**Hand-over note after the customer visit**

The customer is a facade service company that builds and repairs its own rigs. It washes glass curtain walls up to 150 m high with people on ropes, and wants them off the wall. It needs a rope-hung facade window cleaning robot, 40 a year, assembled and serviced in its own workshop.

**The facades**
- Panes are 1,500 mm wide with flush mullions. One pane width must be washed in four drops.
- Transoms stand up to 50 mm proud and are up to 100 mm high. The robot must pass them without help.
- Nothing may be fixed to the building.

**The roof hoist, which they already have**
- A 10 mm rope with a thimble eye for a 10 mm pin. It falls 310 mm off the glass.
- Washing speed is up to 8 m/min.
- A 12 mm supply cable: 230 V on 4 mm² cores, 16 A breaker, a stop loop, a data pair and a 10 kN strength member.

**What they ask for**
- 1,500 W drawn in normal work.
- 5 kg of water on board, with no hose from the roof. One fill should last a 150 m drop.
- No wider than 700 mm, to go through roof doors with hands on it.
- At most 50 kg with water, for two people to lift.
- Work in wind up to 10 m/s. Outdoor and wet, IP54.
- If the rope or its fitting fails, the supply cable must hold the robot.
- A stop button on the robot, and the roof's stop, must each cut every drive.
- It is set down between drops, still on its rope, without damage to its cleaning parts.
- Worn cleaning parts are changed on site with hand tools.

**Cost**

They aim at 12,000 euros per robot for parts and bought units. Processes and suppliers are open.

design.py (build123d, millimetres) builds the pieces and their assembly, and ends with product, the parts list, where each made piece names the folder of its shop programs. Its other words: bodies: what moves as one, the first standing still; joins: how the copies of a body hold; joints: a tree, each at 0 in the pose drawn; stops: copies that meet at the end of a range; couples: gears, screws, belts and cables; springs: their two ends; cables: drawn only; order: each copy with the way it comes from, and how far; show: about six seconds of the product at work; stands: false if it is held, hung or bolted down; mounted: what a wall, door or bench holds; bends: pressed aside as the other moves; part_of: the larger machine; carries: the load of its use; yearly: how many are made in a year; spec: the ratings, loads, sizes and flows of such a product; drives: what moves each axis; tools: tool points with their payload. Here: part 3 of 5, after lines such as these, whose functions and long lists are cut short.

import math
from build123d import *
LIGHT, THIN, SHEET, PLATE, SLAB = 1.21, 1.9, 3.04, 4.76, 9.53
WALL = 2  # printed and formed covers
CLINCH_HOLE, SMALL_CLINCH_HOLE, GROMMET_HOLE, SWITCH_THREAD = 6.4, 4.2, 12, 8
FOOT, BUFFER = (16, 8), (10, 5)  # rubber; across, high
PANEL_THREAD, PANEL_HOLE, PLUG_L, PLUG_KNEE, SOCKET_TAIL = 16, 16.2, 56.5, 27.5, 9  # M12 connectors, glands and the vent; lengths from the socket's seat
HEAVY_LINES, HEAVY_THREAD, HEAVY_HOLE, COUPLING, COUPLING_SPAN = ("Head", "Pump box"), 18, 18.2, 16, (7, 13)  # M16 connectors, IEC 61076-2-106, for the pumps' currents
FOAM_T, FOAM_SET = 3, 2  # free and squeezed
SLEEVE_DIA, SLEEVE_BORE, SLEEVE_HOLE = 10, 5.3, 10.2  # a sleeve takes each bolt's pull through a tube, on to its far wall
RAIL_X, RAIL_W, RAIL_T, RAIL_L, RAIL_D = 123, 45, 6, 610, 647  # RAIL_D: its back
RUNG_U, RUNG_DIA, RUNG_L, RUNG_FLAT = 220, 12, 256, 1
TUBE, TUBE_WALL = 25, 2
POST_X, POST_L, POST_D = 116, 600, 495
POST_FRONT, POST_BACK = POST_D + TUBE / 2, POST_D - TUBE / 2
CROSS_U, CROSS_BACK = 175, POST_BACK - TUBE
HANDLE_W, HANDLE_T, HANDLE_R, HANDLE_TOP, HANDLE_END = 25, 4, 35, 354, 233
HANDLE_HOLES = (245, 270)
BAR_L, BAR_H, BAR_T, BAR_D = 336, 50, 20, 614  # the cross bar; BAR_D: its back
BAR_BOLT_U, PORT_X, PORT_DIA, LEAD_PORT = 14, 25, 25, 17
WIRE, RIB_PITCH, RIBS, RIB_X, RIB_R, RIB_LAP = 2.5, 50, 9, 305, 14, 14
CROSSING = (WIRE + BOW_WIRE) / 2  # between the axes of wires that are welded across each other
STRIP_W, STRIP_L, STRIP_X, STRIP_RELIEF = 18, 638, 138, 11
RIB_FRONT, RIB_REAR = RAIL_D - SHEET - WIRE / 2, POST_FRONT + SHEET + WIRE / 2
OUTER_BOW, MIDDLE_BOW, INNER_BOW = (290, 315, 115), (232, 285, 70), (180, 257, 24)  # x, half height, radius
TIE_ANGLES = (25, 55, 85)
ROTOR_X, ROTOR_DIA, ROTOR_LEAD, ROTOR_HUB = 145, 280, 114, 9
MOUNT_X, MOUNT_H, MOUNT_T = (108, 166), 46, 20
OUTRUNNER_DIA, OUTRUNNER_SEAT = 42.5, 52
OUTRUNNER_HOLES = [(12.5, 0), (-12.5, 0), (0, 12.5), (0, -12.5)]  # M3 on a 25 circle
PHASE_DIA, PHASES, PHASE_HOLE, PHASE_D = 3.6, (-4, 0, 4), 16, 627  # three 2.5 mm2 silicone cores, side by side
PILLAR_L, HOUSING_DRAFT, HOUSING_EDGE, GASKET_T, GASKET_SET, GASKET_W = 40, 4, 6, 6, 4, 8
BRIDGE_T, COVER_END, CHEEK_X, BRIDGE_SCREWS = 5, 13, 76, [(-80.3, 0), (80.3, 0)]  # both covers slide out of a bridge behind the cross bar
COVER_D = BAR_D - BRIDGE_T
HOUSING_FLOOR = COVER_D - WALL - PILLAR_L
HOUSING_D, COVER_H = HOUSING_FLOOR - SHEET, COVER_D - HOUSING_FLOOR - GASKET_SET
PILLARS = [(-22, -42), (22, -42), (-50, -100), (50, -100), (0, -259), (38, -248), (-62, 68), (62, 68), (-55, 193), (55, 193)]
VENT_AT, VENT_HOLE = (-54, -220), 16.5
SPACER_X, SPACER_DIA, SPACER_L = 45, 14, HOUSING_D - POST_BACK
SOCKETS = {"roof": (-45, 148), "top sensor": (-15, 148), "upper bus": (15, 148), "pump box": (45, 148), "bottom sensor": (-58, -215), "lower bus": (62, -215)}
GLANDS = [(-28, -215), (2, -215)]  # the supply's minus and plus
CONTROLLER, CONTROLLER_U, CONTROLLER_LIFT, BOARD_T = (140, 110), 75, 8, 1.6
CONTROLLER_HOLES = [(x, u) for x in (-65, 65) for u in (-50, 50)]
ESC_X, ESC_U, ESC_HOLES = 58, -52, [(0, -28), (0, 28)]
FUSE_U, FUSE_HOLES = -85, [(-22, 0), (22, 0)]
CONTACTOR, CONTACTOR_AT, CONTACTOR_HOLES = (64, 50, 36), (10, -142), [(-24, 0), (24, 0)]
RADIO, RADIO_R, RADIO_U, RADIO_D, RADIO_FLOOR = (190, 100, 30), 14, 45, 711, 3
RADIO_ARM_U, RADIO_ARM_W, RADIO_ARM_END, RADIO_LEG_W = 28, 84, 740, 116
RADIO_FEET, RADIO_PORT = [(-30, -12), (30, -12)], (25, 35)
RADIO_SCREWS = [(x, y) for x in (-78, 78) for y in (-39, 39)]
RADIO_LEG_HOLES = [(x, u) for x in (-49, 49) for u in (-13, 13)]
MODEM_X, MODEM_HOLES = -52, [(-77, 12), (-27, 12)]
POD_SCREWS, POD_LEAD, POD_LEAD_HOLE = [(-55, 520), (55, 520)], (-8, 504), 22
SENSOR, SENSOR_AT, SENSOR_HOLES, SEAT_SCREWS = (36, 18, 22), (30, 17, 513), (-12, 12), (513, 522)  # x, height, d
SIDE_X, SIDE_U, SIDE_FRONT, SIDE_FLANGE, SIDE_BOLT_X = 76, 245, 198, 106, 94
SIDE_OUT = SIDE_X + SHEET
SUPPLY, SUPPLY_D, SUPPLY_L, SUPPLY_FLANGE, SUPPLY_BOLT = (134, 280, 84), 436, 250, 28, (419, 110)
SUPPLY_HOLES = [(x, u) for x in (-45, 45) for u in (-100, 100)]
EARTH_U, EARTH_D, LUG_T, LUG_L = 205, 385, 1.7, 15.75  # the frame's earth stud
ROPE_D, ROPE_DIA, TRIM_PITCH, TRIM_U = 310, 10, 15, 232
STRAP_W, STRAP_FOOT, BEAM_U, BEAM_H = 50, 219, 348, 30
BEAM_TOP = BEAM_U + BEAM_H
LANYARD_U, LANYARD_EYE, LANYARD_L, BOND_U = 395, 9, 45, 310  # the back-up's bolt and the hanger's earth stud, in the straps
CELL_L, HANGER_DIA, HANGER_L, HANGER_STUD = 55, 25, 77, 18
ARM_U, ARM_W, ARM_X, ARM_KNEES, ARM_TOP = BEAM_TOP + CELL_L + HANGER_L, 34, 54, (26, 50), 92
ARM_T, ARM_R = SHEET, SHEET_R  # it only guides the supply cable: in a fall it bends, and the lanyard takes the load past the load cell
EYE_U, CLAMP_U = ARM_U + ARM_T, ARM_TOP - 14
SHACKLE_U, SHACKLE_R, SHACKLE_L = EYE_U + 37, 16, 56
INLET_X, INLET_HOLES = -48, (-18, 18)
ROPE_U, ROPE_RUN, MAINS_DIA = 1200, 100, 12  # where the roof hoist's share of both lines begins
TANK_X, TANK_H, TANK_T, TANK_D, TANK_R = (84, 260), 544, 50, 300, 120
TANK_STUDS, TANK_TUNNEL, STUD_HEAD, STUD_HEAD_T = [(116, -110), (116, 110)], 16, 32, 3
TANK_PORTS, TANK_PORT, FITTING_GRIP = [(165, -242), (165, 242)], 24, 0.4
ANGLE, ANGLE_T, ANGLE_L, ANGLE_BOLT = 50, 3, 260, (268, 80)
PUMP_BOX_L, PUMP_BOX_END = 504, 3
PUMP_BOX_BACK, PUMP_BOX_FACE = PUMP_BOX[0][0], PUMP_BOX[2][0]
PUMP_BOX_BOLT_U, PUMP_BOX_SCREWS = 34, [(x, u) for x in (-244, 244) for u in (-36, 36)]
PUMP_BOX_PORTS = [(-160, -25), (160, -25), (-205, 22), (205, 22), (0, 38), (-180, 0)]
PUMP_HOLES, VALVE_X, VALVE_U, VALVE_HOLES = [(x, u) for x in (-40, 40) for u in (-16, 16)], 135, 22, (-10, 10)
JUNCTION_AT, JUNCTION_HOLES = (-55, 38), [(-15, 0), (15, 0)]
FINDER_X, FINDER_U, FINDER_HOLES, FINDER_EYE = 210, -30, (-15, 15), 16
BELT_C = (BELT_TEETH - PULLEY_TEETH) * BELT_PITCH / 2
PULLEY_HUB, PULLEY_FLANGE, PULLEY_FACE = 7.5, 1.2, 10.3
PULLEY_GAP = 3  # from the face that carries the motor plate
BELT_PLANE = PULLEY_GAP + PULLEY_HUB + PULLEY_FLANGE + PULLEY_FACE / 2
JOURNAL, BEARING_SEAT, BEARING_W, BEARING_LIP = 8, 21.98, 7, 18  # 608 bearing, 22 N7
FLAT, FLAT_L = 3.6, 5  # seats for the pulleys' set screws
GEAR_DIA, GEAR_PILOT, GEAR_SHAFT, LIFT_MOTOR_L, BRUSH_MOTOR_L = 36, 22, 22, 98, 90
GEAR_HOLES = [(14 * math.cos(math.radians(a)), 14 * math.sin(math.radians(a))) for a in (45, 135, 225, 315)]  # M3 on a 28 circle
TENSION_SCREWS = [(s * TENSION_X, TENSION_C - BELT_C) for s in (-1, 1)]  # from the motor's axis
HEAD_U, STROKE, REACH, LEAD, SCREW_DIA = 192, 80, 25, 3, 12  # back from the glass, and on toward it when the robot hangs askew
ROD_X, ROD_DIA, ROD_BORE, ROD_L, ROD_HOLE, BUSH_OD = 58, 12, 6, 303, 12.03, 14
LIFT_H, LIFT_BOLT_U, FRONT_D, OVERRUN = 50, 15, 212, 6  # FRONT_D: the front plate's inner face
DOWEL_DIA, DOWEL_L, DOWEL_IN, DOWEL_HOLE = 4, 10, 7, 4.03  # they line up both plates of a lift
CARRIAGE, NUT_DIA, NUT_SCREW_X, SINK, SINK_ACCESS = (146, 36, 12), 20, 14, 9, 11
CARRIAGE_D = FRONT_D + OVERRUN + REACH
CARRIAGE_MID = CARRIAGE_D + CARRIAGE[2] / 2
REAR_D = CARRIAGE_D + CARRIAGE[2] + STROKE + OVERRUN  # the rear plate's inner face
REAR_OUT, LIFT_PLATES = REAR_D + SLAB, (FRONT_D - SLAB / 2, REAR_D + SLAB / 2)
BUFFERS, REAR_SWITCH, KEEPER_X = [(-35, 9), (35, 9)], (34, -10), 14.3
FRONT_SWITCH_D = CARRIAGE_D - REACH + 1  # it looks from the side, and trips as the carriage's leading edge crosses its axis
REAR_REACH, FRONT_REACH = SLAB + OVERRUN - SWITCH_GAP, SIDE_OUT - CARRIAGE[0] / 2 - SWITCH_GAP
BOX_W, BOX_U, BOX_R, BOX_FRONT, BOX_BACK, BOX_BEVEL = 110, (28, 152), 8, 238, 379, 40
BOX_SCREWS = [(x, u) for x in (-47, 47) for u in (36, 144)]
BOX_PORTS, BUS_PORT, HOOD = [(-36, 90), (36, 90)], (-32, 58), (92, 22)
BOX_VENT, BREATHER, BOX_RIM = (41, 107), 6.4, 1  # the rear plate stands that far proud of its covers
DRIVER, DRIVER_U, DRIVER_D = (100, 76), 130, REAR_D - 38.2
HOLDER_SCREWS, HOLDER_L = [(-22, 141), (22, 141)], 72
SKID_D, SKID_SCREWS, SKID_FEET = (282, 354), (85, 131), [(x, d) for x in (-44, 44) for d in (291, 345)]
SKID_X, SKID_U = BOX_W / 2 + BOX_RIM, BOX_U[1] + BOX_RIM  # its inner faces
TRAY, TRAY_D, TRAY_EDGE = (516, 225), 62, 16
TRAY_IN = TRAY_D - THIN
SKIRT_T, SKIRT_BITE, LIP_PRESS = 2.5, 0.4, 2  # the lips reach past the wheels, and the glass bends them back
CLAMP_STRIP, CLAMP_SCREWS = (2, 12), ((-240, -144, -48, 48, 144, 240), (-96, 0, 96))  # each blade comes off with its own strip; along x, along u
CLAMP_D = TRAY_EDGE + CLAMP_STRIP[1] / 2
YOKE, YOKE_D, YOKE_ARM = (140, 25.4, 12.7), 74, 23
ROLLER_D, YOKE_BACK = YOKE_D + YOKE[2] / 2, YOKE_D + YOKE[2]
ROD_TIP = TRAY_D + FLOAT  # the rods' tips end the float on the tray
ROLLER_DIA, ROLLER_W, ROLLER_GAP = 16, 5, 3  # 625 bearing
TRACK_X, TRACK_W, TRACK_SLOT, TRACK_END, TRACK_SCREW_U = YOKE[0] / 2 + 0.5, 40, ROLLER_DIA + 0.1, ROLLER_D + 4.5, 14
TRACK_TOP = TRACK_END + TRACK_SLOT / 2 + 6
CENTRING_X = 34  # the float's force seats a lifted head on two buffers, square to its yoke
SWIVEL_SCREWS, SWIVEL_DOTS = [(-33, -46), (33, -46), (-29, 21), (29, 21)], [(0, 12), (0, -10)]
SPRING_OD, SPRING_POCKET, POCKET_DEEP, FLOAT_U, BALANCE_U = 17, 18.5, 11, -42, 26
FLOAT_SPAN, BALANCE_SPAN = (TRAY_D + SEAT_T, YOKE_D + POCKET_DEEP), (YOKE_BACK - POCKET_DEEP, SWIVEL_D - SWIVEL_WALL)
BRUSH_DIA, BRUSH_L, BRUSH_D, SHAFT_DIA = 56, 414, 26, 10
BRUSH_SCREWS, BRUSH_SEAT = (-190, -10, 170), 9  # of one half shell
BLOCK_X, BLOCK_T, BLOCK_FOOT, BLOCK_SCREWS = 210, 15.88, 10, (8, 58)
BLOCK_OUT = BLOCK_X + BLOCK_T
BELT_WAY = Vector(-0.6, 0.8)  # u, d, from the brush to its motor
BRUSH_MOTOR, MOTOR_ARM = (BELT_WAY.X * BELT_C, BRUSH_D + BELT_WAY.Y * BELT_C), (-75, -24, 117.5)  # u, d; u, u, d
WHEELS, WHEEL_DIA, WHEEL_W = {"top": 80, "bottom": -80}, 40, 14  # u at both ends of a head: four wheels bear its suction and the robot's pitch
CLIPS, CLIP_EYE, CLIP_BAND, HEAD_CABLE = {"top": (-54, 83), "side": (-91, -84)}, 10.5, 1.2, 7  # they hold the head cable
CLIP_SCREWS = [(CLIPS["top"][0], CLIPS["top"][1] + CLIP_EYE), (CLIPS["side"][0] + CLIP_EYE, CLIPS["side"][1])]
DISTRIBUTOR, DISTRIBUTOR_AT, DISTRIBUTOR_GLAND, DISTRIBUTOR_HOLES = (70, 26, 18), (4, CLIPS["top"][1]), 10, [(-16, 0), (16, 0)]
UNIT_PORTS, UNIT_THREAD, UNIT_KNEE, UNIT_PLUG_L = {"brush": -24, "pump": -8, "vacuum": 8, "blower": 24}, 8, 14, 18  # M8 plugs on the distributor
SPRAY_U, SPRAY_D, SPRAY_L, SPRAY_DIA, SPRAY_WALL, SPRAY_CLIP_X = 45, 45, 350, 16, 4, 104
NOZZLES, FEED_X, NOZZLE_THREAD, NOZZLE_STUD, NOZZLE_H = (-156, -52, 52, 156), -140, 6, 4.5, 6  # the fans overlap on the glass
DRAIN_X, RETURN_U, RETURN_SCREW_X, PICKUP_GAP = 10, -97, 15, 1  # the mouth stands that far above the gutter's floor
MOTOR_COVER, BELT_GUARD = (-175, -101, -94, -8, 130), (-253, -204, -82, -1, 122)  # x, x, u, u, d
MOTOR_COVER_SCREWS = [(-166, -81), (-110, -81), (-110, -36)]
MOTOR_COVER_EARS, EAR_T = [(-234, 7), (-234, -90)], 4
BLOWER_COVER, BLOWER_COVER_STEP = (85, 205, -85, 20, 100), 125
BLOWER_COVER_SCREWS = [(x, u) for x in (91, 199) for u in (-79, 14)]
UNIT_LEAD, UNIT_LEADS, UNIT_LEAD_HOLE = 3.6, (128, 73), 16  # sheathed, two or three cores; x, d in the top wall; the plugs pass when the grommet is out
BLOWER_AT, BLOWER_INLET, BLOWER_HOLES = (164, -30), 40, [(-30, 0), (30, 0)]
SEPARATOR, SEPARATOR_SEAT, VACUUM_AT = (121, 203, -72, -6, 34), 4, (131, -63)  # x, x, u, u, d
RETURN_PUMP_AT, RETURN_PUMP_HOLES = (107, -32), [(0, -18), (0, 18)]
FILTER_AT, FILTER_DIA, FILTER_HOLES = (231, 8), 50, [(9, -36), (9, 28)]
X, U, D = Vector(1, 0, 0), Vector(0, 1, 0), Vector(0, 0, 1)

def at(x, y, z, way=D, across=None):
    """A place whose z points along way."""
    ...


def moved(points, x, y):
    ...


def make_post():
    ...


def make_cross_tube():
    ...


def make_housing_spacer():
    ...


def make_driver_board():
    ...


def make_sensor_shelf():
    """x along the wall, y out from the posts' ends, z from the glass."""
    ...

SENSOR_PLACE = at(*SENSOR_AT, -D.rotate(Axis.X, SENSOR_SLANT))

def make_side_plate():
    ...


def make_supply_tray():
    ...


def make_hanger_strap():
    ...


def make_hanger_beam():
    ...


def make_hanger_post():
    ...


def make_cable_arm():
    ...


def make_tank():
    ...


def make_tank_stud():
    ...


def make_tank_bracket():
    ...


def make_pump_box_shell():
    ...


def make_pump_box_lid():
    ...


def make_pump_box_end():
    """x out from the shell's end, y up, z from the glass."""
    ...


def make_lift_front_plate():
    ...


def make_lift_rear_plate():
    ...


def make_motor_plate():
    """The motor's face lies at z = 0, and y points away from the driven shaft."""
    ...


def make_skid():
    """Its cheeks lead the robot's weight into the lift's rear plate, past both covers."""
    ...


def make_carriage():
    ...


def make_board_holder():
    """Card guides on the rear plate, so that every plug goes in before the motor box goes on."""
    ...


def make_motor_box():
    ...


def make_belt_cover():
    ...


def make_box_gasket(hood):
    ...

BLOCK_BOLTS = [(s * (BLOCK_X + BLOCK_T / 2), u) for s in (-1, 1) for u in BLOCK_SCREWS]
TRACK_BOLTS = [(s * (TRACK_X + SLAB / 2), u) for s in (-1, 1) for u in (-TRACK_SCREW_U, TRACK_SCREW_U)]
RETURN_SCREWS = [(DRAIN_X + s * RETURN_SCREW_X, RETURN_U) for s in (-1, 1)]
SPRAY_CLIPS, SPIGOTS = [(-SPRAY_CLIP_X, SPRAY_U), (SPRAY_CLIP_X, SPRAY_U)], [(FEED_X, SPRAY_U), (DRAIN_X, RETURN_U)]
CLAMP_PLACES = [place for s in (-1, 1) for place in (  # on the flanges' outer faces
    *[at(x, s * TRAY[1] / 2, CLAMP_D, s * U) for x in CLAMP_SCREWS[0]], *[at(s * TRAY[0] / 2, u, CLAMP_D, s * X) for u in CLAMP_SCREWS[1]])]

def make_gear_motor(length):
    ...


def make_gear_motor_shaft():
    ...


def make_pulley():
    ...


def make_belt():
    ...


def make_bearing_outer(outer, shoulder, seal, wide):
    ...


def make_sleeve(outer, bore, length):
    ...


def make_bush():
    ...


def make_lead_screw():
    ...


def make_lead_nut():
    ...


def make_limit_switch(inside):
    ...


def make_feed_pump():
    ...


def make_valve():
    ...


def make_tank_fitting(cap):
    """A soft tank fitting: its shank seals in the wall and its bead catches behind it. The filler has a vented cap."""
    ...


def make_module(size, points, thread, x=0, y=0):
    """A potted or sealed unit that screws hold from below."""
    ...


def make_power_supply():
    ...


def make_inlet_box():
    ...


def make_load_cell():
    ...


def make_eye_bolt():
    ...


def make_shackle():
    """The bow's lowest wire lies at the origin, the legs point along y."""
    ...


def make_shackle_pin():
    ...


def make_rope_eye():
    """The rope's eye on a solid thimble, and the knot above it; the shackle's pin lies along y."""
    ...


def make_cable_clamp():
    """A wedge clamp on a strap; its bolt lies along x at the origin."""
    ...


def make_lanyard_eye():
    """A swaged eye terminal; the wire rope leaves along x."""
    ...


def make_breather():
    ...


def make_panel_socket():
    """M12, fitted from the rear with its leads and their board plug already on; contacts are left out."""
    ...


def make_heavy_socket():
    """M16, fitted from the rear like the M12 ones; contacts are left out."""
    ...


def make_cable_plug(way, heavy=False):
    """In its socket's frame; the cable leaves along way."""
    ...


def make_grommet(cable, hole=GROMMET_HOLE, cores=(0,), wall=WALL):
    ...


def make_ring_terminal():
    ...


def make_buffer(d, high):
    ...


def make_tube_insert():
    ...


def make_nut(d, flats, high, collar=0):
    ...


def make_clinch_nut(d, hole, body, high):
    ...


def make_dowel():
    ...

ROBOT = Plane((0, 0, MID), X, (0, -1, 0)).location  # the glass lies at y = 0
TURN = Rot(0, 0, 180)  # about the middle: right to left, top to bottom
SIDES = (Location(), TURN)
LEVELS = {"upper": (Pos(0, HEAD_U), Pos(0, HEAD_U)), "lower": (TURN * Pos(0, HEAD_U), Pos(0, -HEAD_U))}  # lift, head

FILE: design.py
LOCKED = ("Eye bolt", "Load cell", "Shackle pin", "Wheel axle", "Set screw M4x4", "Countersunk screw M4x20", "Cap screw M3x12", "Cap screw M4x16", "Cap screw M5x25",  # they turn, shake or hang
          "Cap screw M6x16", "Screw M3x10", "Blade screw M3x10", "Screw M4x8", "Screw M4x12", "Screw M5x10", "Screw M5x12", "Screw M5x16", "Screw M5x30", "Screw M5x35", "Screw M5x50")
LINES = {"roof": "Roof", "pump box": "Pump box", "top sensor": "Sensor", "bottom sensor": "Sensor", "upper bus": "Bus", "lower bus": "Bus"}  # each kind of connector has its own coding
PLACES, BODIES, JOINS, NAMED = {}, {"roof": [], "frame": []}, [], {}


def locked(piece):
    return piece + ", thread lock" * (piece in LOCKED)


def spot(x, u, d, base=Location()):
    return [round(v, 3) for v in (ROBOT * base * Pos(x, u, d)).position]


def heading(way, base=Location()):
    return [round(b - a, 3) for a, b in zip(spot(0, 0, 0, base), spot(*way, base))]


class Bench:
    """A sub-assembly: it numbers its copies, sorts them into bodies and keeps their order."""

    def __init__(self, name, base=Location(), body="frame"):
        self.name, self.base, self.body, self.steps = name, base, body, []

    def copies(self, piece, places, body=None):
        places = [places] if isinstance(places, Location) else places
        piece = locked(piece)
        known = PLACES.setdefault(piece, [])
        names = [f"{piece}-{len(known) + k + 1}" for k in range(len(places))]
        known += [ROBOT * self.base * place for place in places]
        BODIES.setdefault(body or self.body, []).extend(names)
        return names

    def step(self, names, way, travel, **words):
        self.steps.append({"put": names, "from": heading(way, self.base), "travel": travel, **words})

    def put(self, piece, places, travel=40, way=None, body=None, join=None, **words):
        """Copies that come in along way, or each along its own z. join: (a copy, how)."""
        places = [places] if isinstance(places, Location) else places
        names, ways = self.copies(piece, places, body), {}
        for name, place in zip(names, places):
            ways.setdefault(tuple(round(v, 3) + 0 for v in way or place.z_axis.direction), []).append(name)
        for direction, some in ways.items():
            self.step(some, direction, travel, **words)
        JOINS.extend([name, *join] for name in names if join)
        return names

    def reach(self, piece, places, *moves):
        """Copies that come in round a corner: the moves lead from their places outward."""
        self.steps.append({"put": self.copies(piece, places), "path": [heading(move, self.base) for move in moves]})

    def unit(self, fixed, moving, place, body, way, travel):
        """The fixed and the moving part of one bought unit."""
        names = self.copies(fixed, place) + self.copies(moving, place, body)
        self.step(names, way, travel)
        return names

    def take(self, other, way, travel):
        self.steps.append({"group": other.name, "steps": other.steps})
        self.step(["@" + other.name], way, travel)

    def bearing(self, place, seat, body, way):
        outer, inner = self.unit("Bearing outer ring", "Bearing inner ring", place, body, way, 25)
        JOINS.append([outer, seat, "press"])
        return inner

    def pulley(self, place, body, shaft_r):
        name = self.put("Pulley", place, 30, body=body)[0]
        self.put("Set screw M4x4", place * at(0, -shaft_r - 4, PULLEY_HUB / 2, -U), 12, body=body)
        return name

    def belt_drive(self, piece, place, body):
        """place: the motor's face, with y away from the driven shaft. The belt goes on slack; the motor is drawn back with 30 N, then clamped."""
        drive = Bench(body + " drive", self.base * place, self.body)
        motor = drive.unit(piece, piece + " shaft", Location(), body, D, 40)
        drive.put("Motor plate", Location(), 30)
        drive.put("Screw M3x8, thread lock", on(GEAR_HOLES, THIN), 30)
        pulley = drive.pulley(Pos(0, 0, PULLEY_GAP), body, 3)
        self.take(drive, place.z_axis.direction, 110)
        belt = self.copies("Belt", place * at(0, -BELT_C, BELT_PLANE, D, U))
        self.steps.append({"put": belt, "in_place": "wound"})
        self.put("Washer M4", [place * screw for screw in on(TENSION_SCREWS, THIN)], 30)
        self.put("Cap screw M4x12", [place * screw for screw in on(TENSION_SCREWS, THIN + 0.8)], 30)
        return motor, pulley, belt[0]

    def panel_socket(self, line, place, wall, travel):
        """It goes in from inside, and its nut from outside."""
        self.put(line + " socket", place, travel, -place.z_axis.direction)
        self.put("Panel nut M18" if line in HEAVY_LINES else "Panel nut M16", place * Pos(0, 0, wall), 15)

    def dowels(self, plate, d):
        self.put("Dowel pin 4x10", both(at(SIDE_X - DOWEL_IN, 0, d, X)), 15, join=(plate, "press"))

    def earth_stud(self, place, wall):
        """place: on the wall's inner face; the washer's teeth cut through the surface."""
        self.put("Screw M5x16", place * at(0, 0, -wall, -D))
        for piece, z in (("Serrated washer M5", 0), ("Earth ring terminal", 1), ("Lock nut M5", 1 + LUG_T)):
            self.put(piece, place * Pos(0, 0, z), 15)


def on(points, z, way=D):
    return [at(x, y, z, way) for x, y in points]


def both(*places):
    return [side * place for side in SIDES for place in places]


def box_ports(level):
    """Where a motor box's sockets sit; each one's x is the way its angled plug points."""
    limit, head = BOX_PORTS
    return at(*limit, BOX_FRONT + WALL, -D, -X), at(*head, BOX_FRONT + WALL, -D, U - X if level == "upper" else U + X)


def build_lift(level):
    base, screw_body, motor_body = LEVELS[level][0], level + " screw", level + " lift motor"
    lift, front, box, cover = (Bench(f"{level} {name}", base) for name in ("lift", "front plate", "motor box", "belt cover"))
    rods = [(-ROD_X, 0), (ROD_X, 0)]
    rear, = lift.put("Lift rear plate", Pos(0, 0, REAR_D))
    lift.dowels(rear, LIFT_PLATES[1])
    lift.put("Guide bush", on(rods, REAR_D, -D), 20, join=(rear, "press"))
    lift.put("Buffer", on(BUFFERS, REAR_D), 20, -D, join=(rear, "glue"))
    lift.put("Motor box gasket", Pos(0, 0, REAR_D - FOAM_T), 20, -D, join=(rear, "glue"))
    lift.put("Belt cover gasket", Pos(0, 0, REAR_OUT), 20, join=(rear, "glue"))
    rings = [lift.bearing(Pos(0, 0, REAR_OUT - BEARING_W), rear, screw_body, D)]
    lift.put("Washer M4", on([(-KEEPER_X, 0), (KEEPER_X, 0)], REAR_OUT), 20)  # they lock the fixed bearing
    lift.put("Screw M4x8", on([(-KEEPER_X, 0), (KEEPER_X, 0)], REAR_OUT + 0.8), 20)
    lift.put("Rear limit switch", at(*REAR_SWITCH, REAR_OUT), 30)
    screw = lift.copies("Lead screw", Location(), screw_body) + lift.copies("Lead nut", Pos(0, 0, CARRIAGE_D + CARRIAGE[2]), level + " carriage")
    lift.step(screw, -D, 50)
    lift.put("Carriage", Pos(0, 0, CARRIAGE_D), 40, -D, level + " carriage")
    lift.put("Cap screw M4x16", on([(-NUT_SCREW_X, 0), (NUT_SCREW_X, 0)], CARRIAGE_D, -D), 30, body=level + " carriage")
    lift.put("Pulley spacer", Pos(0, 0, REAR_OUT), 30, body=screw_body)
    driven = lift.pulley(Pos(0, 0, REAR_OUT + PULLEY_GAP), screw_body, FLAT)
    motor, driving, belt = lift.belt_drive("Lift motor", Pos(0, BELT_C, REAR_OUT), motor_body)

    plate, = front.put("Lift front plate", Pos(0, 0, FRONT_D - SLAB))
    front.dowels(plate, LIFT_PLATES[0])
    front.put("Guide bush", on(rods, FRONT_D), 20, join=(plate, "press"))
    front.put("Buffer", on(BUFFERS, FRONT_D, -D), 20, D, join=(plate, "glue"))
    rings.append(front.bearing(Pos(0, 0, FRONT_D - BEARING_W), plate, screw_body, D))
    lift.take(front, -D, 30)
    JOINS.extend([ring, screw[0], "press"] for ring in rings)  # a j6 push fit

    lift.put("Board holder", Pos(0, 0, REAR_D), 110, -D)
    lift.put("Tapping screw 3.5x19", on(HOLDER_SCREWS, REAR_OUT))
    lift.put("Driver board", at(0, DRIVER_U, DRIVER_D, -U), 110, -D)
    shell, = cover.put("Belt cover", Pos(0, 0, REAR_OUT))
    cover.put("Breather", at(*BOX_VENT, BOX_BACK), 15, join=(shell, "snap"))
    cover.panel_socket("Bus", at(*BUS_PORT, BOX_BACK - WALL), WALL, 50)
    lift.take(cover, D, 40)
    box.put("Motor box", Pos(0, 0, REAR_D))
    for line, place in zip(("Sensor", "Head"), box_ports(level)):
        box.panel_socket(line, place, WALL, 130)
    lift.take(box, -D, 140)  # last, when every lead is plugged in; its own two have loops for that
    lift.put("Tapping screw 3.5x25", on(BOX_SCREWS, REAR_OUT + 4), 60)
    if level == "lower":
        skid, = lift.put("Skid", Location(), 90, U)
        lift.put("Screw M5x12", [at(s * (SKID_X + SHEET), u, LIFT_PLATES[1], s * X) for s in (-1, 1) for u in SKID_SCREWS])
        lift.put("Rubber foot", [at(x, SKID_U + SHEET, d, -U) for x, d in SKID_FEET], 15, U, join=(skid, "glue"))
    NAMED[level + " lift"] = dict(motor=motor, screw=screw, pulleys=[driving, driven], belt=belt)
    return lift


def build_head(level):
    base, body, brush_body, motor_body = LEVELS[level][1], level + " head", level + " brush", level + " brush motor"
    head, spray, cassette, idler = (Bench(f"{level} {name}", base, body) for name in ("head", "spray bar", "brush cassette", "idler block"))
    yoke = Bench(level + " yoke", base, level + " carriage")
    tray, = head.put("Head tray", Location())
    head.put("Clinch nut M5", at(*VACUUM_AT, TRAY_IN, -D), 60, join=(tray, "press"))
    head.put("Clinch nut M3", [place * at(0, 0, -THIN, -D) for place in CLAMP_PLACES], 10, join=(tray, "press"))
    x, u = (side / 2 - THIN for side in TRAY)
    beads = head.copies("Corner sealant", both(at(-x, -u, 0))) + head.copies("Mirrored corner sealant", both(at(x, -u, 0, D, U)))  # it cures on the bare tray
    head.steps.append({"put": beads, "in_place": "poured"})
    JOINS.extend([bead, tray, "glue"] for bead in beads)
    head.put("Grommet 6", on(SPIGOTS, TRAY_D), 20, join=(tray, "snap"))  # the spigots stretch them
    head.put("Spring seat", at(0, FLOAT_U, TRAY_D), 20, join=(tray, "press"))
    springs = head.put("Float spring", at(0, FLOAT_U, FLOAT_SPAN[0]), 20)
    bar, = yoke.put("Yoke", Pos(0, 0, YOKE_D))
    guides = yoke.put("Guide rod", on([(-ROD_X, 0), (ROD_X, 0)], ROD_TIP))
    for s in (-1, 1):
        end = at(s * YOKE[0] / 2, 0, ROLLER_D, s * X)
        yoke.put("Roller spacer", end, 20)
        yoke.unit("Roller inner ring", "Roller outer ring", end * Pos(0, 0, ROLLER_GAP), level + " pitch", s * X, 20)
        yoke.put("Cap screw M5x25", end * Pos(0, 0, ROLLER_GAP + ROLLER_W))
    head.take(yoke, D, 30)
    springs += head.put("Balance spring", at(0, BALANCE_U, BALANCE_SPAN[0]), 300)
    swivel = Bench(level + " swivel block", base, body)
    block, = swivel.put("Swivel block", Location())
    buffers = swivel.put("Buffer", on([(-CENTRING_X, 0), (CENTRING_X, 0)], YOKE_BACK + BUFFER[1]), 40, -D, join=(block, "glue"))
    head.take(swivel, D, 320)
    head.put("Tapping screw 4.2x16", on(SWIVEL_SCREWS, TRAY_IN, -D), 70)
    head.put("Roller track", both(at(TRACK_X, 0, 0, X)), 320, D)
    head.put("Screw M5x12", on(TRACK_BOLTS, TRAY_IN, -D), 70)
    forks = [head.put("Nod stop", side * Pos(0, 0, TRACK_TOP), 320)[0] for side in SIDES]
    head.put("Screw M4x12", on(TRACK_BOLTS, TRACK_TOP + SHEET))
    head.put("Blower", at(*BLOWER_AT, TRAY_D))
    head.put("Separator", Location(), 60, -D)
    head.put("Screw M4x12", on(moved(BLOWER_HOLES, *BLOWER_AT), TRAY_IN - SEPARATOR_SEAT, -D), 60)
    head.put("Vacuum sensor", at(*VACUUM_AT, TRAY_D))
    head.put("Return pump", at(*RETURN_PUMP_AT, TRAY_D))
    head.put("Screw M4x8", on(moved(RETURN_PUMP_HOLES, *RETURN_PUMP_AT), TRAY_IN, -D), 60)
    cover, = head.put(level.capitalize() + " blower cover", Location(), 50)
    head.put("Lead grommet", at(UNIT_LEADS[0], BLOWER_COVER[3], UNIT_LEADS[1], U, D), 15, join=(cover, "snap"))
    head.put("Tapping screw 3.5x13", on(BLOWER_COVER_SCREWS, TRAY_IN, -D), 60)
    head.put("Head distributor", at(*DISTRIBUTOR_AT, TRAY_D))
    head.put("Screw M4x8", on(moved(DISTRIBUTOR_HOLES, *DISTRIBUTOR_AT), TRAY_IN, -D), 60)
    head.put("Unit plug", [at(DISTRIBUTOR_AT[0] + x, DISTRIBUTOR_AT[1], TRAY_D + DISTRIBUTOR[2], D, -U) for x in UNIT_PORTS.values()], 20)
    head.put("P-clip", [at(*CLIPS["top"], TRAY_D, D, U), at(*CLIPS["side"], TRAY_D)], 20)  # both, so that a head fits either lift
    head.put("Tapping screw 4.2x9.5", on(CLIP_SCREWS, TRAY_D + 2 * CLIP_BAND), 60)
    clips = head.put("Pipe clip", on(SPRAY_CLIPS, TRAY_IN, -D), 60)
    head.put("Screw M4x8", on(SPRAY_CLIPS, TRAY_D))
    tube, = spray.put("Spray bar", Pos(0, SPRAY_U, SPRAY_D))
    spray.put("End plug", [at(s * SPRAY_L / 2, SPRAY_U, SPRAY_D, s * X) for s in (-1, 1)], 20)
    spray.put("Nozzle", on([(x, SPRAY_U) for x in NOZZLES], SPRAY_D - SPRAY_DIA / 2, -D), 20)
    spray.put("Hose tail", at(FEED_X, SPRAY_U, SPRAY_D + SPRAY_DIA / 2), 20)
    head.take(spray, -D, 70)
    JOINS.extend([tube, clip, "snap"] for clip in clips)
    head.put("Return bar", Pos(DRAIN_X, RETURN_U, TRAY_IN), 70, -D)
    head.put("Tapping screw 3.5x13", on(RETURN_SCREWS, TRAY_D))

    rings = []
    for bench, piece, s, side in ((cassette, "Drive block", -1, "left"), (idler, "Idler block", 1, "right")):
        seat, = bench.put(piece, at(s * BLOCK_OUT, 0, 0, -s * X, -s * U))
        rings.append(bench.bearing(at(s * (BLOCK_X + 2 * BEARING_W), 0, BRUSH_D, -s * X), seat, brush_body, -s * X))
        bench.put("Lip seal", at(s * (BLOCK_X + BEARING_W), 0, BRUSH_D, -s * X), 20, join=(seat, "press"))
        for end, u in WHEELS.items():
            bench.put("Wheel", at(s * BLOCK_OUT, u, WHEEL_DIA / 2, s * X), 20, body=f"{level} {side} {end} wheel")
            bench.put("Wheel axle", at(s * BLOCK_OUT, u, WHEEL_DIA / 2, s * X))
    shaft, = cassette.put("Brush shaft", at(0, 0, BRUSH_D, X), 50, body=brush_body)
    JOINS.extend([ring, shaft, "press"] for ring in rings)
    cassette.take(idler, X, 30)
    for s in (1, -1):  # for a new brush, turn each half to the open face and undo its three screws
        cassette.put("Roller brush", at(0, 0, BRUSH_D, s * X, s * U), 90, s * U, brush_body)
        cassette.put("Cap screw M4x12", [at(s * x, s * BRUSH_SEAT, BRUSH_D, s * U) for x in BRUSH_SCREWS], 90, body=brush_body)
    driven = cassette.pulley(at(-BLOCK_OUT - PULLEY_GAP, 0, BRUSH_D, -X, -U), brush_body, FLAT)
    head.take(cassette, -D, 130)
    head.put("Screw M5x12", on(BLOCK_BOLTS, TRAY_D))

    motor, driving, belt = head.belt_drive("Brush motor", at(-BLOCK_OUT, *BRUSH_MOTOR, -X, X.cross(Vector(0, BELT_WAY.X, BELT_WAY.Y))), motor_body)
    head.put("Motor cover gasket", Pos(0, 0, TRAY_D), 80, join=(tray, "glue"))
    cover, = head.put("Motor cover", Location(), 80)
    head.put("Grommet 4", at(MOTOR_COVER[1], *BRUSH_MOTOR, X), 15, join=(cover, "snap"))
    head.put("Tapping screw 3.5x13", on(MOTOR_COVER_SCREWS, TRAY_IN, -D), 70)
    head.put("Tapping screw 4.2x9.5", on(MOTOR_COVER_EARS, TRAY_D + EAR_T), 80)
    head.put(level.capitalize() + " filter", at(*FILTER_AT, TRAY_D), 60)
    head.put("Screw M4x8", on(moved(FILTER_HOLES, *FILTER_AT), TRAY_IN, -D), 70)
    (x, u), squeezed = (side / 2 for side in TRAY), SKIRT_T - SKIRT_BITE
    sides, ends = both(at(0, u, 0, -X, -U)), both(at(x, 0, 0, U, -X))
    for blade, strip, place in zip(("Scraper", "Gutter scraper", "End seal", "End seal"), ("Long", "Long", "Short", "Short"), sides + ends):
        head.put(blade, place, 30, -place.x_axis.direction)
        head.put(strip + " clamp strip", place * Pos(-squeezed - CLAMP_STRIP[0] / 2, CLAMP_D), 20, -place.x_axis.direction)
    head.put("Blade screw M3x10", [place * Pos(0, 0, squeezed + CLAMP_STRIP[0]) for place in CLAMP_PLACES], 20)
    NAMED[level + " head"] = dict(motor=motor, pulleys=[driving, driven], belt=belt, springs=springs, guides=guides, yoke=bar, block=block, tray=tray, forks=forks, buffers=buffers)
    return head


def build_side(name, base):
    side = Bench(name + " side", base)
    plate, = side.put("Side plate", Location())
    for s in (-1, 1):
        side.put("Clinch nut M5", [at(SIDE_BOLT_X, s * CROSS_U, CROSS_BACK - SHEET, -D), at(SIDE_BOLT_X, s * PUMP_BOX_BOLT_U, PUMP_BOX_FACE + SHEET),
                                   at(SIDE_X, s * ANGLE_BOLT[1], ANGLE_BOLT[0], -X)], 20, join=(plate, "press"))
    side.put("Tank bracket", at(SIDE_OUT, 0, TANK_D, U), 60, X)
    side.put("Screw M5x10", [at(SIDE_OUT + ANGLE_T, s * ANGLE_BOLT[1], ANGLE_BOLT[0], X) for s in (-1, 1)], 60)
    if name == "left":
        side.earth_stud(at(SIDE_X, -EARTH_U, EARTH_D, -X, -U), SHEET)
    return side


def build_supply():
    supply = Bench("supply")
    tray, = supply.put("Supply tray", Pos(0, 0, SUPPLY_D))
    supply.put("Clinch nut M5", both(*[at(SIDE_X - THIN, s * SUPPLY_BOLT[1], SUPPLY_BOLT[0], -X) for s in (-1, 1)]), 20, join=(tray, "press"))
    supply.put("Power supply", at(0, 0, SUPPLY_D, -D, -X))
    supply.put("Screw M4x8", on(SUPPLY_HOLES, SUPPLY_D + THIN), 20)
    return supply


def build_hanger():
    hanger, trim = Bench("hanger"), (ROPE_D - TRIM_PITCH, ROPE_D + TRIM_PITCH)
    hanger.put("Hanger beam", Pos(0, BEAM_U + BEAM_H / 2, ROPE_D))
    hanger.put("Hanger strap", [at(s * SIDE_OUT, 0, ROPE_D, s * X) for s in (-1, 1)], 20)
    hanger.put("Cap screw M6x16", [at(s * (SIDE_OUT + SHEET), BEAM_U + BEAM_H / 2, d, s * X) for s in (-1, 1) for d in trim], 30)
    hanger.put("Load cell", at(0, BEAM_TOP, ROPE_D, U))
    hanger.put("Hanger post", at(0, BEAM_TOP + CELL_L, ROPE_D, U))
    hanger.put("Inlet box", at(INLET_X, BEAM_TOP, ROPE_D, U), 140)
    hanger.put("Cap screw M4x12", [at(INLET_X, BEAM_TOP + 4, ROPE_D + d, U) for d in INLET_HOLES], 140)
    hanger.put("Cable arm", Pos(0, ARM_U, ROPE_D), 20, U)
    eye, = hanger.put("Eye bolt", at(0, EYE_U, ROPE_D, U), 120)
    bolt_u = ARM_U + CLAMP_U
    hanger.put("Cable clamp", at(ARM_X, bolt_u, ROPE_D, U))
    for x, u, way, inside in ((ARM_X + ARM_T, bolt_u, -U, ARM_X - 4), (SIDE_OUT + SHEET, LANYARD_U, U, SIDE_OUT)):  # the lanyard's two ends
        hanger.put("Lanyard eye", at(x, u, ROPE_D, X, way))
        hanger.put("Cap screw M8x30", at(x + LANYARD_EYE, u, ROPE_D, X))
        hanger.put("Lock nut M8", at(inside, u, ROPE_D, -X), 18)
    hanger.earth_stud(at(-SIDE_OUT, BOND_U, ROPE_D, X, D), SHEET)
    hanger.put("Shackle", at(0, SHACKLE_U, ROPE_D, X, -D), 100, -D, join=(eye, "linked"), turn={"at": spot(0, SHACKLE_U + SHACKLE_R, ROPE_D), "axis": heading(X), "angle": 90})
    rope = Bench("rope end")
    splice, = rope.put("Rope eye", at(0, SHACKLE_U + SHACKLE_L, ROPE_D, U))
    rope.put("Splice sleeve", at(0, SHACKLE_U + SHACKLE_L + 71, ROPE_D, U), 60, join=(splice, "crimp"))  # shrunk on by heat
    hanger.take(rope, U, 60)
    hanger.put("Shackle pin", at(0, SHACKLE_U + SHACKLE_L, ROPE_D - SHACKLE_R - 5.5, -D), 60)
    return hanger


def build_tank(name, s):
    tank = Bench(name + " tank")
    shell, = tank.put("Tank", (Location() if s > 0 else TURN) * Pos(0, 0, TANK_D))
    x, u = TANK_PORTS[1]
    tank.put("Filler cap", at(s * x, u, TANK_D, -D), 20, join=(shell, "snap"))
    tank.put("Tank outlet" if s > 0 else "Tank outlet with probe", at(s * x, -u, TANK_D, -D, -X), 20, join=(shell, "snap"))
    return tank


def build_pump_box():
    box, lid, floor = Bench("pump box"), Bench("pump box lid"), PUMP_BOX_FACE - THIN
    shell, = box.put("Pump box shell", Location())
    box.put("Grommet 8", on(PUMP_BOX_PORTS[:4], PUMP_BOX_FACE), 20, join=(shell, "snap"))
    for piece, port in zip(("Grommet 6", "Grommet 3"), PUMP_BOX_PORTS[4:]):
        box.put(piece, at(*port, PUMP_BOX_FACE), 20, join=(shell, "snap"))
    box.put("Feed pump", at(0, 0, floor, -D), 100)
    box.put("Water valve", on([(-VALVE_X, VALVE_U), (VALVE_X, VALVE_U)], floor, -D), 100)
    box.put("Screw M4x8", on(PUMP_HOLES + [(s * VALVE_X + x, VALVE_U) for s in (-1, 1) for x in VALVE_HOLES], PUMP_BOX_FACE), 20)
    box.put("Junction block", at(*JUNCTION_AT, floor, -D), 100)
    box.put("Screw M3x8", on(moved(JUNCTION_HOLES, *JUNCTION_AT), PUMP_BOX_FACE), 20)
    for side, way in zip(SIDES, (X, -X)):
        box.put("Pump box end", side * Pos(PUMP_BOX_L / 2, 0, 0), 30, way)
    box.put("Tapping screw 3.5x13", on(PUMP_BOX_SCREWS, PUMP_BOX_FACE), 20)
    lid.put("Pump box lid", Pos(0, 0, PUMP_BOX_BACK))
    lid.put("Range finder", on([(-FINDER_X, FINDER_U), (FINDER_X, FINDER_U)], PUMP_BOX_BACK))
    lid.put("Screw M3x8", on([(s * FINDER_X + x, FINDER_U) for s in (-1, 1) for x in FINDER_HOLES], PUMP_BOX_BACK - LIGHT, -D), 20)
    return box, lid


def build_rear_frame():
    frame, corners = Bench("rear frame"), lambda x: [(s * x, u) for s in (-1, 1) for u in (-CROSS_U, CROSS_U)]
    frame.put("Cross tube", [at(0, s * CROSS_U, CROSS_BACK + TUBE / 2, X) for s in (-1, 1)], way=D)
    frame.put("Tube sleeve", on(corners(SIDE_BOLT_X), CROSS_BACK + TUBE_WALL) + on(corners(SPACER_X) + corners(POST_X), POST_BACK - TUBE_WALL, -D))
    posts = frame.put("Post", [at(s * POST_X, 0, POST_D, U) for s in (-1, 1)], way=D)
    frame.put("Tube sleeve", on([(x, s * u) for x in (-POST_X, POST_X) for s in (-1, 1) for u in (CROSS_U, *HANDLE_HOLES)], POST_BACK + TUBE_WALL))
    frame.put("Screw M5x60", on(corners(POST_X), POST_FRONT), 70)
    frame.put("Lock nut M5", on(corners(POST_X), CROSS_BACK, -D), 20)
    frame.put("Housing spacer", on(corners(SPACER_X), POST_BACK))
    frame.put("Screw M5x35", on(corners(SPACER_X), CROSS_BACK, -D), 50)
    for post, s in zip(posts, (-1, 1)):
        frame.put("Tube insert", [at(s * POST_X, e * POST_L / 2, POST_D, e * U) for e in (-1, 1)], 30, join=(post, "press"))
    for name, side, way in zip(("top", "bottom"), SIDES, (U, -U)):
        pod = Bench(name + " sensor", side * Pos(0, POST_L / 2, 0))
        seat = Bench(name + " sensor seat", pod.base * Pos(0, SHEET, 0))
        seat.put("Sensor seat", Location())
        seat.put("Obstacle sensor", SENSOR_PLACE)
        seat.put("Screw M3x8", [SENSOR_PLACE * at(x, 0, -3, -D) for x in SENSOR_HOLES], 30)
        shelf, = pod.put("Sensor shelf", Location())
        pod.take(seat, U, 30)
        pod.put("Tapping screw 3.5x13", [at(SENSOR_AT[0], 0, d, -U) for d in SEAT_SCREWS], 30)
        pod.put("Split grommet", at(POD_LEAD[0], 0, POD_LEAD[1], -U), 20, join=(shelf, "snap"))
        pod.put("Sensor pod", Pos(0, SHEET, 0), 70, U)
        pod.put("Tapping screw 3.5x13", [at(x, 0, d, -U) for x, d in POD_SCREWS], 30)
        frame.take(pod, way, 30)
    frame.put("Cap screw M6x16", both(*[at(s * POST_X, POST_L / 2 + SHEET, POST_D, U) for s in (-1, 1)]), 80)
    return frame


def build_housing():
    housing, bridge, cover = Bench("housing"), Bench("housing bridge"), Bench("lower housing cover")
    plate, = housing.put("Housing plate", Pos(0, 0, HOUSING_D))
    housing.put("Cable gland", on(GLANDS, HOUSING_D, -D), 20)
    housing.put("Panel nut M16", on(GLANDS, HOUSING_FLOOR), 15)
    for name, line in LINES.items():
        housing.panel_socket(line, at(*SOCKETS[name], HOUSING_FLOOR, -D), SHEET, 20)
    housing.put("Contactor", at(*CONTACTOR_AT, HOUSING_FLOOR))
    housing.put("Rotor controller", on([(-ESC_X, ESC_U), (ESC_X, ESC_U)], HOUSING_FLOOR))
    housing.put("Fuse block", at(0, FUSE_U, HOUSING_FLOOR))
    housing.put("Screw M3x10", on(moved(ESC_HOLES, -ESC_X, ESC_U) + moved(ESC_HOLES, ESC_X, ESC_U) + moved(FUSE_HOLES, 0, FUSE_U), HOUSING_D, -D))
    corners = moved(CONTROLLER_HOLES, 0, CONTROLLER_U)
    housing.put("Standoff M3x8", on(corners, HOUSING_FLOOR))
    housing.put("Controller board", Pos(0, CONTROLLER_U, HOUSING_FLOOR + CONTROLLER_LIFT))
    housing.put("Screw M3x6", on(corners, HOUSING_FLOOR + CONTROLLER_LIFT + BOARD_T))
    housing.put("Standoff M4x40", on(PILLARS, HOUSING_FLOOR))
    housing.put("Screw M4x8", on(PILLARS + moved(CONTACTOR_HOLES, *CONTACTOR_AT), HOUSING_D, -D))
    housing.put("Housing gasket", Pos(0, 0, HOUSING_FLOOR), 60, join=(plate, "glue"))
    arch, = bridge.put("Housing bridge", Pos(0, 0, HOUSING_FLOOR + GASKET_SET))
    bridge.put("Phase grommet", on([(-PORT_X, 0), (PORT_X, 0)], BAR_D), 20, join=(arch, "snap"))
    bridge.put("Grommet 4", at(0, 0, BAR_D), 20, join=(arch, "snap"))
    for s in (-1, 1):
        bridge.put("Foam tape", Pos(0, s * (BAR_H / 2 + COVER_END) / 2, HOUSING_FLOOR + GASKET_SET), 20, s * U, join=(arch, "glue"))
    housing.take(bridge, D, 60)
    housing.put("Tapping screw 3.5x13", on(BRIDGE_SCREWS, HOUSING_D, -D))
    for name, line in LINES.items():
        housing.put(line + " plug", at(*SOCKETS[name], HOUSING_FLOOR, -D), 70)
    cover.put("Lower housing cover", Pos(0, 0, HOUSING_FLOOR + GASKET_SET))
    cover.put("Vent plug", at(*VENT_AT, COVER_D))
    cover.put("Panel nut M16", at(*VENT_AT, COVER_D - WALL, -D), 60)
    return housing, cover

def build_cage(name, base):
    cage = Bench(name + " cage", base)
    strips = cage.put("Cage strip", [Pos(STRIP_X, 0, RAIL_D - SHEET), Pos(POST_X, 0, POST_FRONT)])
    ribs = cage.put("Cage rib", [at(0, (k - RIBS // 2) * RIB_PITCH, 0, -U) for k in range(RIBS)], 40, X)
    JOINS.extend([rib, strip, "weld"] for rib in ribs for strip in strips)  # resistance welds at every crossing
    outer = []
    for face, strip, d, way, sizes in (("front", strips[0], RIB_FRONT + CROSSING, D, ("Outer", "Middle", "Inner")), ("rear", strips[1], RIB_REAR - CROSSING, -D, ("Outer", "Middle"))):
        bows = [cage.put(f"{size} {face} bow", Pos(0, 0, d), 20, way)[0] for size in sizes]
        JOINS.extend([bow, other, "weld"] for bow in bows for other in (strip, *ribs))
        outer.append(bows[0])
    x, u, r = OUTER_BOW
    for s in (-1, 1):
        ties = cage.put("Cage tie", [Pos(x - r + (r + CROSSING) * math.cos(math.radians(a)), s * (u - r + (r + CROSSING) * math.sin(math.radians(a))), (RIB_FRONT + RIB_REAR) / 2) for a in TIE_ANGLES], 130, s * U)
        JOINS.extend([tie, bow, "weld"] for tie in ties for bow in outer)
    return cage


def build_rotor(name, base):
    rotor, foot = Bench(name + " rotor drive", base * Pos(ROTOR_X, 0, 0)), BAR_D - MOUNT_T
    rotor.put("Motor mount", Pos(0, 0, foot))
    NAMED[name + " rotor"] = rotor.unit("Rotor motor", "Rotor motor bell", at(0, 0, foot, -D), name + " rotor", -D, 20)
    rotor.put("Cap screw M3x12", on(OUTRUNNER_HOLES, foot + 8))
    rotor.put(name.capitalize() + " propeller", at(0, 0, foot - OUTRUNNER_SEAT, -D, U), 30, body=name + " rotor")
    rotor.put("Lock nut M6", at(0, 0, foot - OUTRUNNER_SEAT - ROTOR_HUB, -D), 20, body=name + " rotor")
    return rotor


def build_radio():
    radio, cover = (Bench(name, at(0, RADIO_U, RADIO_D, U)) for name in ("radio", "radio cover"))
    radio.put("Radio base", Location())
    radio.put("Grommet 4", at(*RADIO_PORT, 0, -D), 30, join=("Radio base-1", "snap"))
    radio.put("Radio modem", Pos(0, 0, RADIO_FLOOR))
    radio.put("Screw M3x8", on(MODEM_HOLES, 0, -D), 30)
    cover.put("Radio cover", Location())
    cover.put("Stop button", Pos(0, 0, RADIO[2]))
    cover.put("Stop button nut", at(0, 0, RADIO[2] - WALL, -D))
    radio.take(cover, D, 40)
    radio.put("Tapping screw 3.5x13", on(RADIO_SCREWS, 0, -D))
    radio.put("Radio bracket", radio.base.inverse() * Pos(0, 0, BAR_D + BAR_T), 20, -D)
    radio.put("Tapping screw 3.5x13", on(RADIO_FEET, RADIO_ARM_U - RADIO_U, -D), 70)
    return radio


def build_ladder():
    ladder, bolts = Bench("ladder"), [(x, u) for x in (-POST_X, POST_X) for u in (-BAR_BOLT_U, BAR_BOLT_U)]
    ladder.put("Rail", both(Pos(RAIL_X, 0, RAIL_D)))
    ladder.put("Rung", [at(0, s * RUNG_U, RAIL_D + RAIL_T + RUNG_DIA / 2 - RUNG_FLAT, -D) for s in (-1, 1)], 20, D)
    ladder.put("Screw M5x16", on([(x, u) for x in (-POST_X, POST_X) for u in (-RUNG_U, RUNG_U)], RAIL_D, -D), 30)
    ladder.put("Bar sleeve", on(bolts, BAR_D + TUBE_WALL), 20, -D)
    lined = Bench("cross bar")
    bar, = lined.put("Cross bar", at(0, 0, BAR_D + BAR_T / 2, X))
    for side, way in zip(SIDES, (X, -X)):
        lined.put("Phase duct", side, 140, way)
    ladder.take(lined, -D, 40)
    ladder.put("Bar plug", both(at(BAR_L / 2, 0, BAR_D + BAR_T / 2, X)), 20, join=(bar, "press"))
    for name, side in zip(("right", "left"), SIDES):
        ladder.take(build_rotor(name, side), -D, 20)
    ladder.put("Screw M5x50", on(bolts, RAIL_D + RAIL_T), 60)
    for name, side, way in zip(("right", "left"), SIDES, (X, -X)):
        ladder.take(build_cage(name, side), way, 90)
    bolts = [(x, s * HANDLE_HOLES[0]) for x in (-STRIP_X, STRIP_X) for s in (-1, 1)]
    ladder.put("Screw M5x16", on(bolts, RAIL_D + RAIL_T), 30)
    for s, some in ((-1, bolts[:2]), (1, bolts[2:])):
        ladder.reach("Lock nut M5", on(some, RAIL_D - SHEET, -D), -14 * D, -57 * s * X, 60 * D)
    return ladder


def build_robot():
    robot, sides = Bench("robot"), (("right", SIDES[0], X), ("left", SIDES[1], -X))
    robot.take(build_side(*sides[0][:2]), X, 20)
    for level in LEVELS:
        robot.take(build_lift(level), -X, 20)
    robot.take(build_supply(), -X, 20)
    for name, base, way in sides:
        if name == "left":
            robot.take(build_side(name, base), way, 20)
        robot.put("Screw M5x12", [base * at(SIDE_OUT, s * (HEAD_U + u), d, X) for s in (-1, 1) for u in (-LIFT_BOLT_U, LIFT_BOLT_U) for d in LIFT_PLATES], 70)
        robot.put("Screw M5x10", [base * at(SIDE_OUT, s * SUPPLY_BOLT[1], SUPPLY_BOLT[0], X) for s in (-1, 1)], 70)
    robot.put("Front limit switch", both(at(-SIDE_OUT, HEAD_U, FRONT_SWITCH_D, -X)), 60)
    robot.put("Limit switch plug", [lift * box_ports(level)[0] for level, (lift, _) in LEVELS.items()], 20)
    robot.put("Bus plug", [lift * at(*BUS_PORT, BOX_BACK - WALL) for lift, _ in LEVELS.values()], 20)
    robot.take(build_hanger(), U, 140)
    for piece, x, way in (("Cap screw M6x16", SIDE_OUT + SHEET, 1), ("Lock nut M6", SIDE_X, -1)):
        robot.put(piece, [at(s * x, TRIM_U, ROPE_D + k * TRIM_PITCH, way * s * X) for s in (-1, 1) for k in (-1, 1)], 50 if way > 0 else 12)
    for name, _, way in sides:
        robot.take(build_tank(name, way.X), way, 60)
    studs = [(s * x, u) for s in (-1, 1) for x, u in TANK_STUDS]
    robot.put("Tank stud", on(studs, TANK_D), 60)
    robot.put("Cap screw M6x16", on(studs, TANK_D - ANGLE_T, -D))
    box, lid = build_pump_box()
    robot.take(box, -D, 20)
    robot.put("Screw M5x10", on([(x, u) for x in (-SIDE_BOLT_X, SIDE_BOLT_X) for u in (-PUMP_BOX_BOLT_U, PUMP_BOX_BOLT_U)], PUMP_BOX_FACE - THIN, -D), 110)
    robot.take(lid, -D, 40)
    robot.put("Tapping screw 3.5x13", on(PUMP_BOX_SCREWS, PUMP_BOX_BACK - LIGHT, -D), 20)
    robot.take(build_rear_frame(), D, 30)
    robot.put("Screw M5x30", on([(x, u) for x in (-SIDE_BOLT_X, SIDE_BOLT_X) for u in (-CROSS_U, CROSS_U)], POST_BACK), 130)
    housing, cover = build_housing()
    robot.take(housing, D, 80)
    robot.put("Screw M5x12", on([(x, u) for x in (-SPACER_X, SPACER_X) for u in (-CROSS_U, CROSS_U)], HOUSING_FLOOR), 70)
    robot.take(build_ladder(), D, 130)
    for side, way in zip(SIDES, (U, -U)):
        robot.put("Handle", [side * at(s * POST_X, 0, 0, -X, D) for s in (-1, 1)], 140, way)
    bolts = [(x, s * u) for x in (-POST_X, POST_X) for s in (-1, 1) for u in HANDLE_HOLES]
    robot.put("Screw M5x40", on(bolts, POST_BACK - HANDLE_T, -D), 50)
    robot.put("Screw M5x20", on(bolts, RAIL_D + RAIL_T), 30)
    for s, some in ((-1, bolts[:4]), (1, bolts[4:])):  # in between the rails, then across
        robot.reach("Lock nut M5", on(some, RAIL_D - HANDLE_T, -D), -14 * D, -35 * s * X, 60 * D)
        robot.reach("Lock nut M5", on(some, POST_FRONT + SHEET), 14 * D, -25 * s * X, 160 * D)
    robot.put("Upper housing cover", Pos(0, 0, HOUSING_FLOOR + GASKET_SET), 360, U)  # with the ladder on, as at every service
    robot.take(cover, -U, 360)
    robot.put("Sealing washer M4", on(PILLARS, COVER_D), 70)
    robot.put("Screw M4x10", on(PILLARS, COVER_D + 0.8), 70)
    robot.take(build_radio(), D, 60)
    robot.put("Tapping screw 4.2x16", on(RADIO_LEG_HOLES, BAR_D + BAR_T + PLATE), 140)
    for level, (lift, _) in LEVELS.items():
        robot.take(build_head(level), -D, 300)
        robot.put("Countersunk screw M4x20", [lift * place for place in both(at(CARRIAGE[0] / 2, 0, CARRIAGE_MID, X))], 40, body=level + " carriage")
        robot.put("Head plug", lift * box_ports(level)[1], 20)
    robot.put("Rope", at(0, ROPE_U, ROPE_D, U), body="roof")
    robot.put("Supply cable", at(ARM_X - 2, ROPE_U, ROPE_D, U), body="roof")
    return robot


ORDER = build_robot().steps


def copies(name, piece):
    return [place * piece for place in PLACES[name]]


if __name__ == "__main__":
    assembly = Compound(children=[
        *copies("Side plate", make_side_plate()),  # Side plate
        *copies("Clinch nut M5", make_clinch_nut(5, CLINCH_HOLE, 8.7, 2)),  # Clinch nut M5
        *copies("Clinch nut M3", make_clinch_nut(3, SMALL_CLINCH_HOLE, 6.3, 1.5)),  # Clinch nut M3
        *copies("Tank bracket", make_tank_bracket()),  # Tank bracket
        *copies("Lift rear plate", make_lift_rear_plate()),  # Lift rear plate
        *copies("Dowel pin 4x10", make_dowel()),  # Dowel pin 4x10
        *copies("Guide bush", make_bush()),  # Guide bush
        *copies("Buffer", make_buffer(*BUFFER)),  # Buffer
        *copies("Motor box gasket", make_box_gasket(False)),  # Motor box gasket
        *copies("Belt cover gasket", make_box_gasket(True)),  # Belt cover gasket
        *copies("Bearing outer ring", make_bearing_outer(22, 17.6, 12.3, BEARING_W)),  # Bearing outer ring
        *copies("Bearing inner ring", make_sleeve(12.2, JOURNAL, BEARING_W)),  # Bearing inner ring
        *copies("Washer M4", make_sleeve(9, 4.3, 0.8)),  # Washer M4
        *copies("Rear limit switch", make_limit_switch(REAR_REACH)),  # Rear limit switch
        *copies("Lift motor", make_gear_motor(LIFT_MOTOR_L)),  # Lift motor
        *copies("Lift motor shaft", make_gear_motor_shaft()),  # Lift motor shaft
        *copies("Lead screw", make_lead_screw()),  # Lead screw
        *copies("Lead nut", make_lead_nut()),  # Lead nut
        *copies("Carriage", make_carriage()),  # Carriage
        *copies("Motor plate", make_motor_plate()),  # Motor plate
        *copies("Pulley spacer", make_sleeve(12, JOURNAL + 0.2, PULLEY_GAP)),  # Pulley spacer
        *copies("Pulley", make_pulley()),  # Pulley
        *copies("Belt", make_belt()),  # Belt
        *copies("Lift front plate", make_lift_front_plate()),  # Lift front plate
        *copies("Board holder", make_board_holder()),  # Board holder
        *copies("Motor box", make_motor_box()),  # Motor box
        *copies("Grommet 3", make_grommet(3)),  # Grommet 3
        *copies("Grommet 4", make_grommet(4)),  # Grommet 4
        *copies("Grommet 6", make_grommet(6)),  # Grommet 6
        *copies("Split grommet", make_grommet(4.5, POD_LEAD_HOLE, wall=SHEET)),  # Split grommet
        *copies("Phase grommet", make_grommet(PHASE_DIA, PHASE_HOLE, PHASES)),  # Phase grommet
        *copies("Driver board", make_driver_board()),  # Driver board
        *copies("Belt cover", make_belt_cover()),  # Belt cover
        *copies("Breather", make_breather()),  # Breather
        *copies("Skid", make_skid()),  # Skid
        *copies("Rubber foot", make_buffer(*FOOT)),  # Rubber foot
        *copies("Bus socket", make_panel_socket()),  # Bus socket
        *copies("Head socket", make_heavy_socket()),  # Head socket
        *copies("Sensor socket", make_panel_socket()),  # Sensor socket
        *copies("Roof socket", make_panel_socket()),  # Roof socket
        *copies("Pump box socket", make_heavy_socket()),  # Pump box socket
        *copies("Panel nut M16", make_nut(PANEL_THREAD, 19, 3)),  # Panel nut M16
        *copies("Panel nut M18", make_nut(HEAVY_THREAD, 21, 3)),  # Panel nut M18
        *copies("Bus plug", make_cable_plug(D)),  # Bus plug
        *copies("Sensor plug", make_cable_plug(D)),  # Sensor plug
        *copies("Roof plug", make_cable_plug(D)),  # Roof plug
        *copies("Pump box plug", make_cable_plug(D, heavy=True)),  # Pump box plug
        *copies("Head plug", make_cable_plug(X, heavy=True)),  # Head plug
        *copies("Limit switch plug", make_cable_plug(X)),  # Limit switch plug
        *copies("Supply tray", make_supply_tray()),  # Supply tray
        *copies("Power supply", make_power_supply()),  # Power supply
        *copies("Serrated washer M5", make_sleeve(10, 5.3, 1)),  # Serrated washer M5
        *copies("Earth ring terminal", make_ring_terminal()),  # Earth ring terminal
        *copies("Lock nut M5", make_nut(5, 8, 4.7, 1.5)),  # Lock nut M5
        *copies("Front limit switch", make_limit_switch(FRONT_REACH)),  # Front limit switch
        *copies("Hanger beam", make_hanger_beam()),  # Hanger beam
        *copies("Hanger strap", make_hanger_strap()),  # Hanger strap
        *copies("Load cell, thread lock", make_load_cell()),  # Load cell, thread lock
        *copies("Hanger post", make_hanger_post()),  # Hanger post
        *copies("Inlet box", make_inlet_box()),  # Inlet box
        *copies("Cable arm", make_cable_arm()),  # Cable arm
        *copies("Eye bolt, thread lock", make_eye_bolt()),  # Eye bolt, thread lock
        *copies("Cable clamp", make_cable_clamp()),  # Cable clamp
        *copies("Lanyard eye", make_lanyard_eye()),  # Lanyard eye
        *copies("Lock nut M8", make_nut(8, 13, 6.8, 2.4)),  # Lock nut M8
        *copies("Shackle", make_shackle()),  # Shackle
        *copies("Rope eye", make_rope_eye()),  # Rope eye
        *copies("Splice sleeve", make_sleeve(15, ROPE_DIA, 46)),  # Splice sleeve
        *copies("Shackle pin, thread lock", make_shackle_pin()),  # Shackle pin, thread lock
        *copies("Lock nut M6", make_nut(6, 10, 5.2, 1.8)),  # Lock nut M6
        *copies("Tank", make_tank()),  # Tank
        *copies("Filler cap", make_tank_fitting(34)),  # Filler cap
        *copies("Tank outlet", make_tank_fitting(30)),  # Tank outlet
        *copies("Tank outlet with probe", make_tank_fitting(30)),  # Tank outlet with probe
        *copies("Tank stud", make_tank_stud()),  # Tank stud
        *copies("Pump box shell", make_pump_box_shell()),  # Pump box shell
        *copies("Grommet 8", make_grommet(8)),  # Grommet 8
        *copies("Feed pump", make_feed_pump()),  # Feed pump
        *copies("Water valve", make_valve()),  # Water valve
        *copies("Junction block", make_module((44, 18, 28), JUNCTION_HOLES, 3)),  # Junction block
        *copies("Pump box end", make_pump_box_end()),  # Pump box end
        *copies("Pump box lid", make_pump_box_lid()),  # Pump box lid
        *copies("Range finder", make_module((44, 24, 22), [(x, 0) for x in FINDER_HOLES], 3)),  # Range finder
        *copies("Cross tube", make_cross_tube()),  # Cross tube
        *copies("Tube sleeve", make_sleeve(SLEEVE_DIA, SLEEVE_BORE, TUBE - TUBE_WALL)),  # Tube sleeve
        *copies("Post", make_post()),  # Post
        *copies("Housing spacer", make_housing_spacer()),  # Housing spacer
        *copies("Tube insert", make_tube_insert()),  # Tube insert
        *copies("Sensor shelf", make_sensor_shelf()),  # Sensor shelf
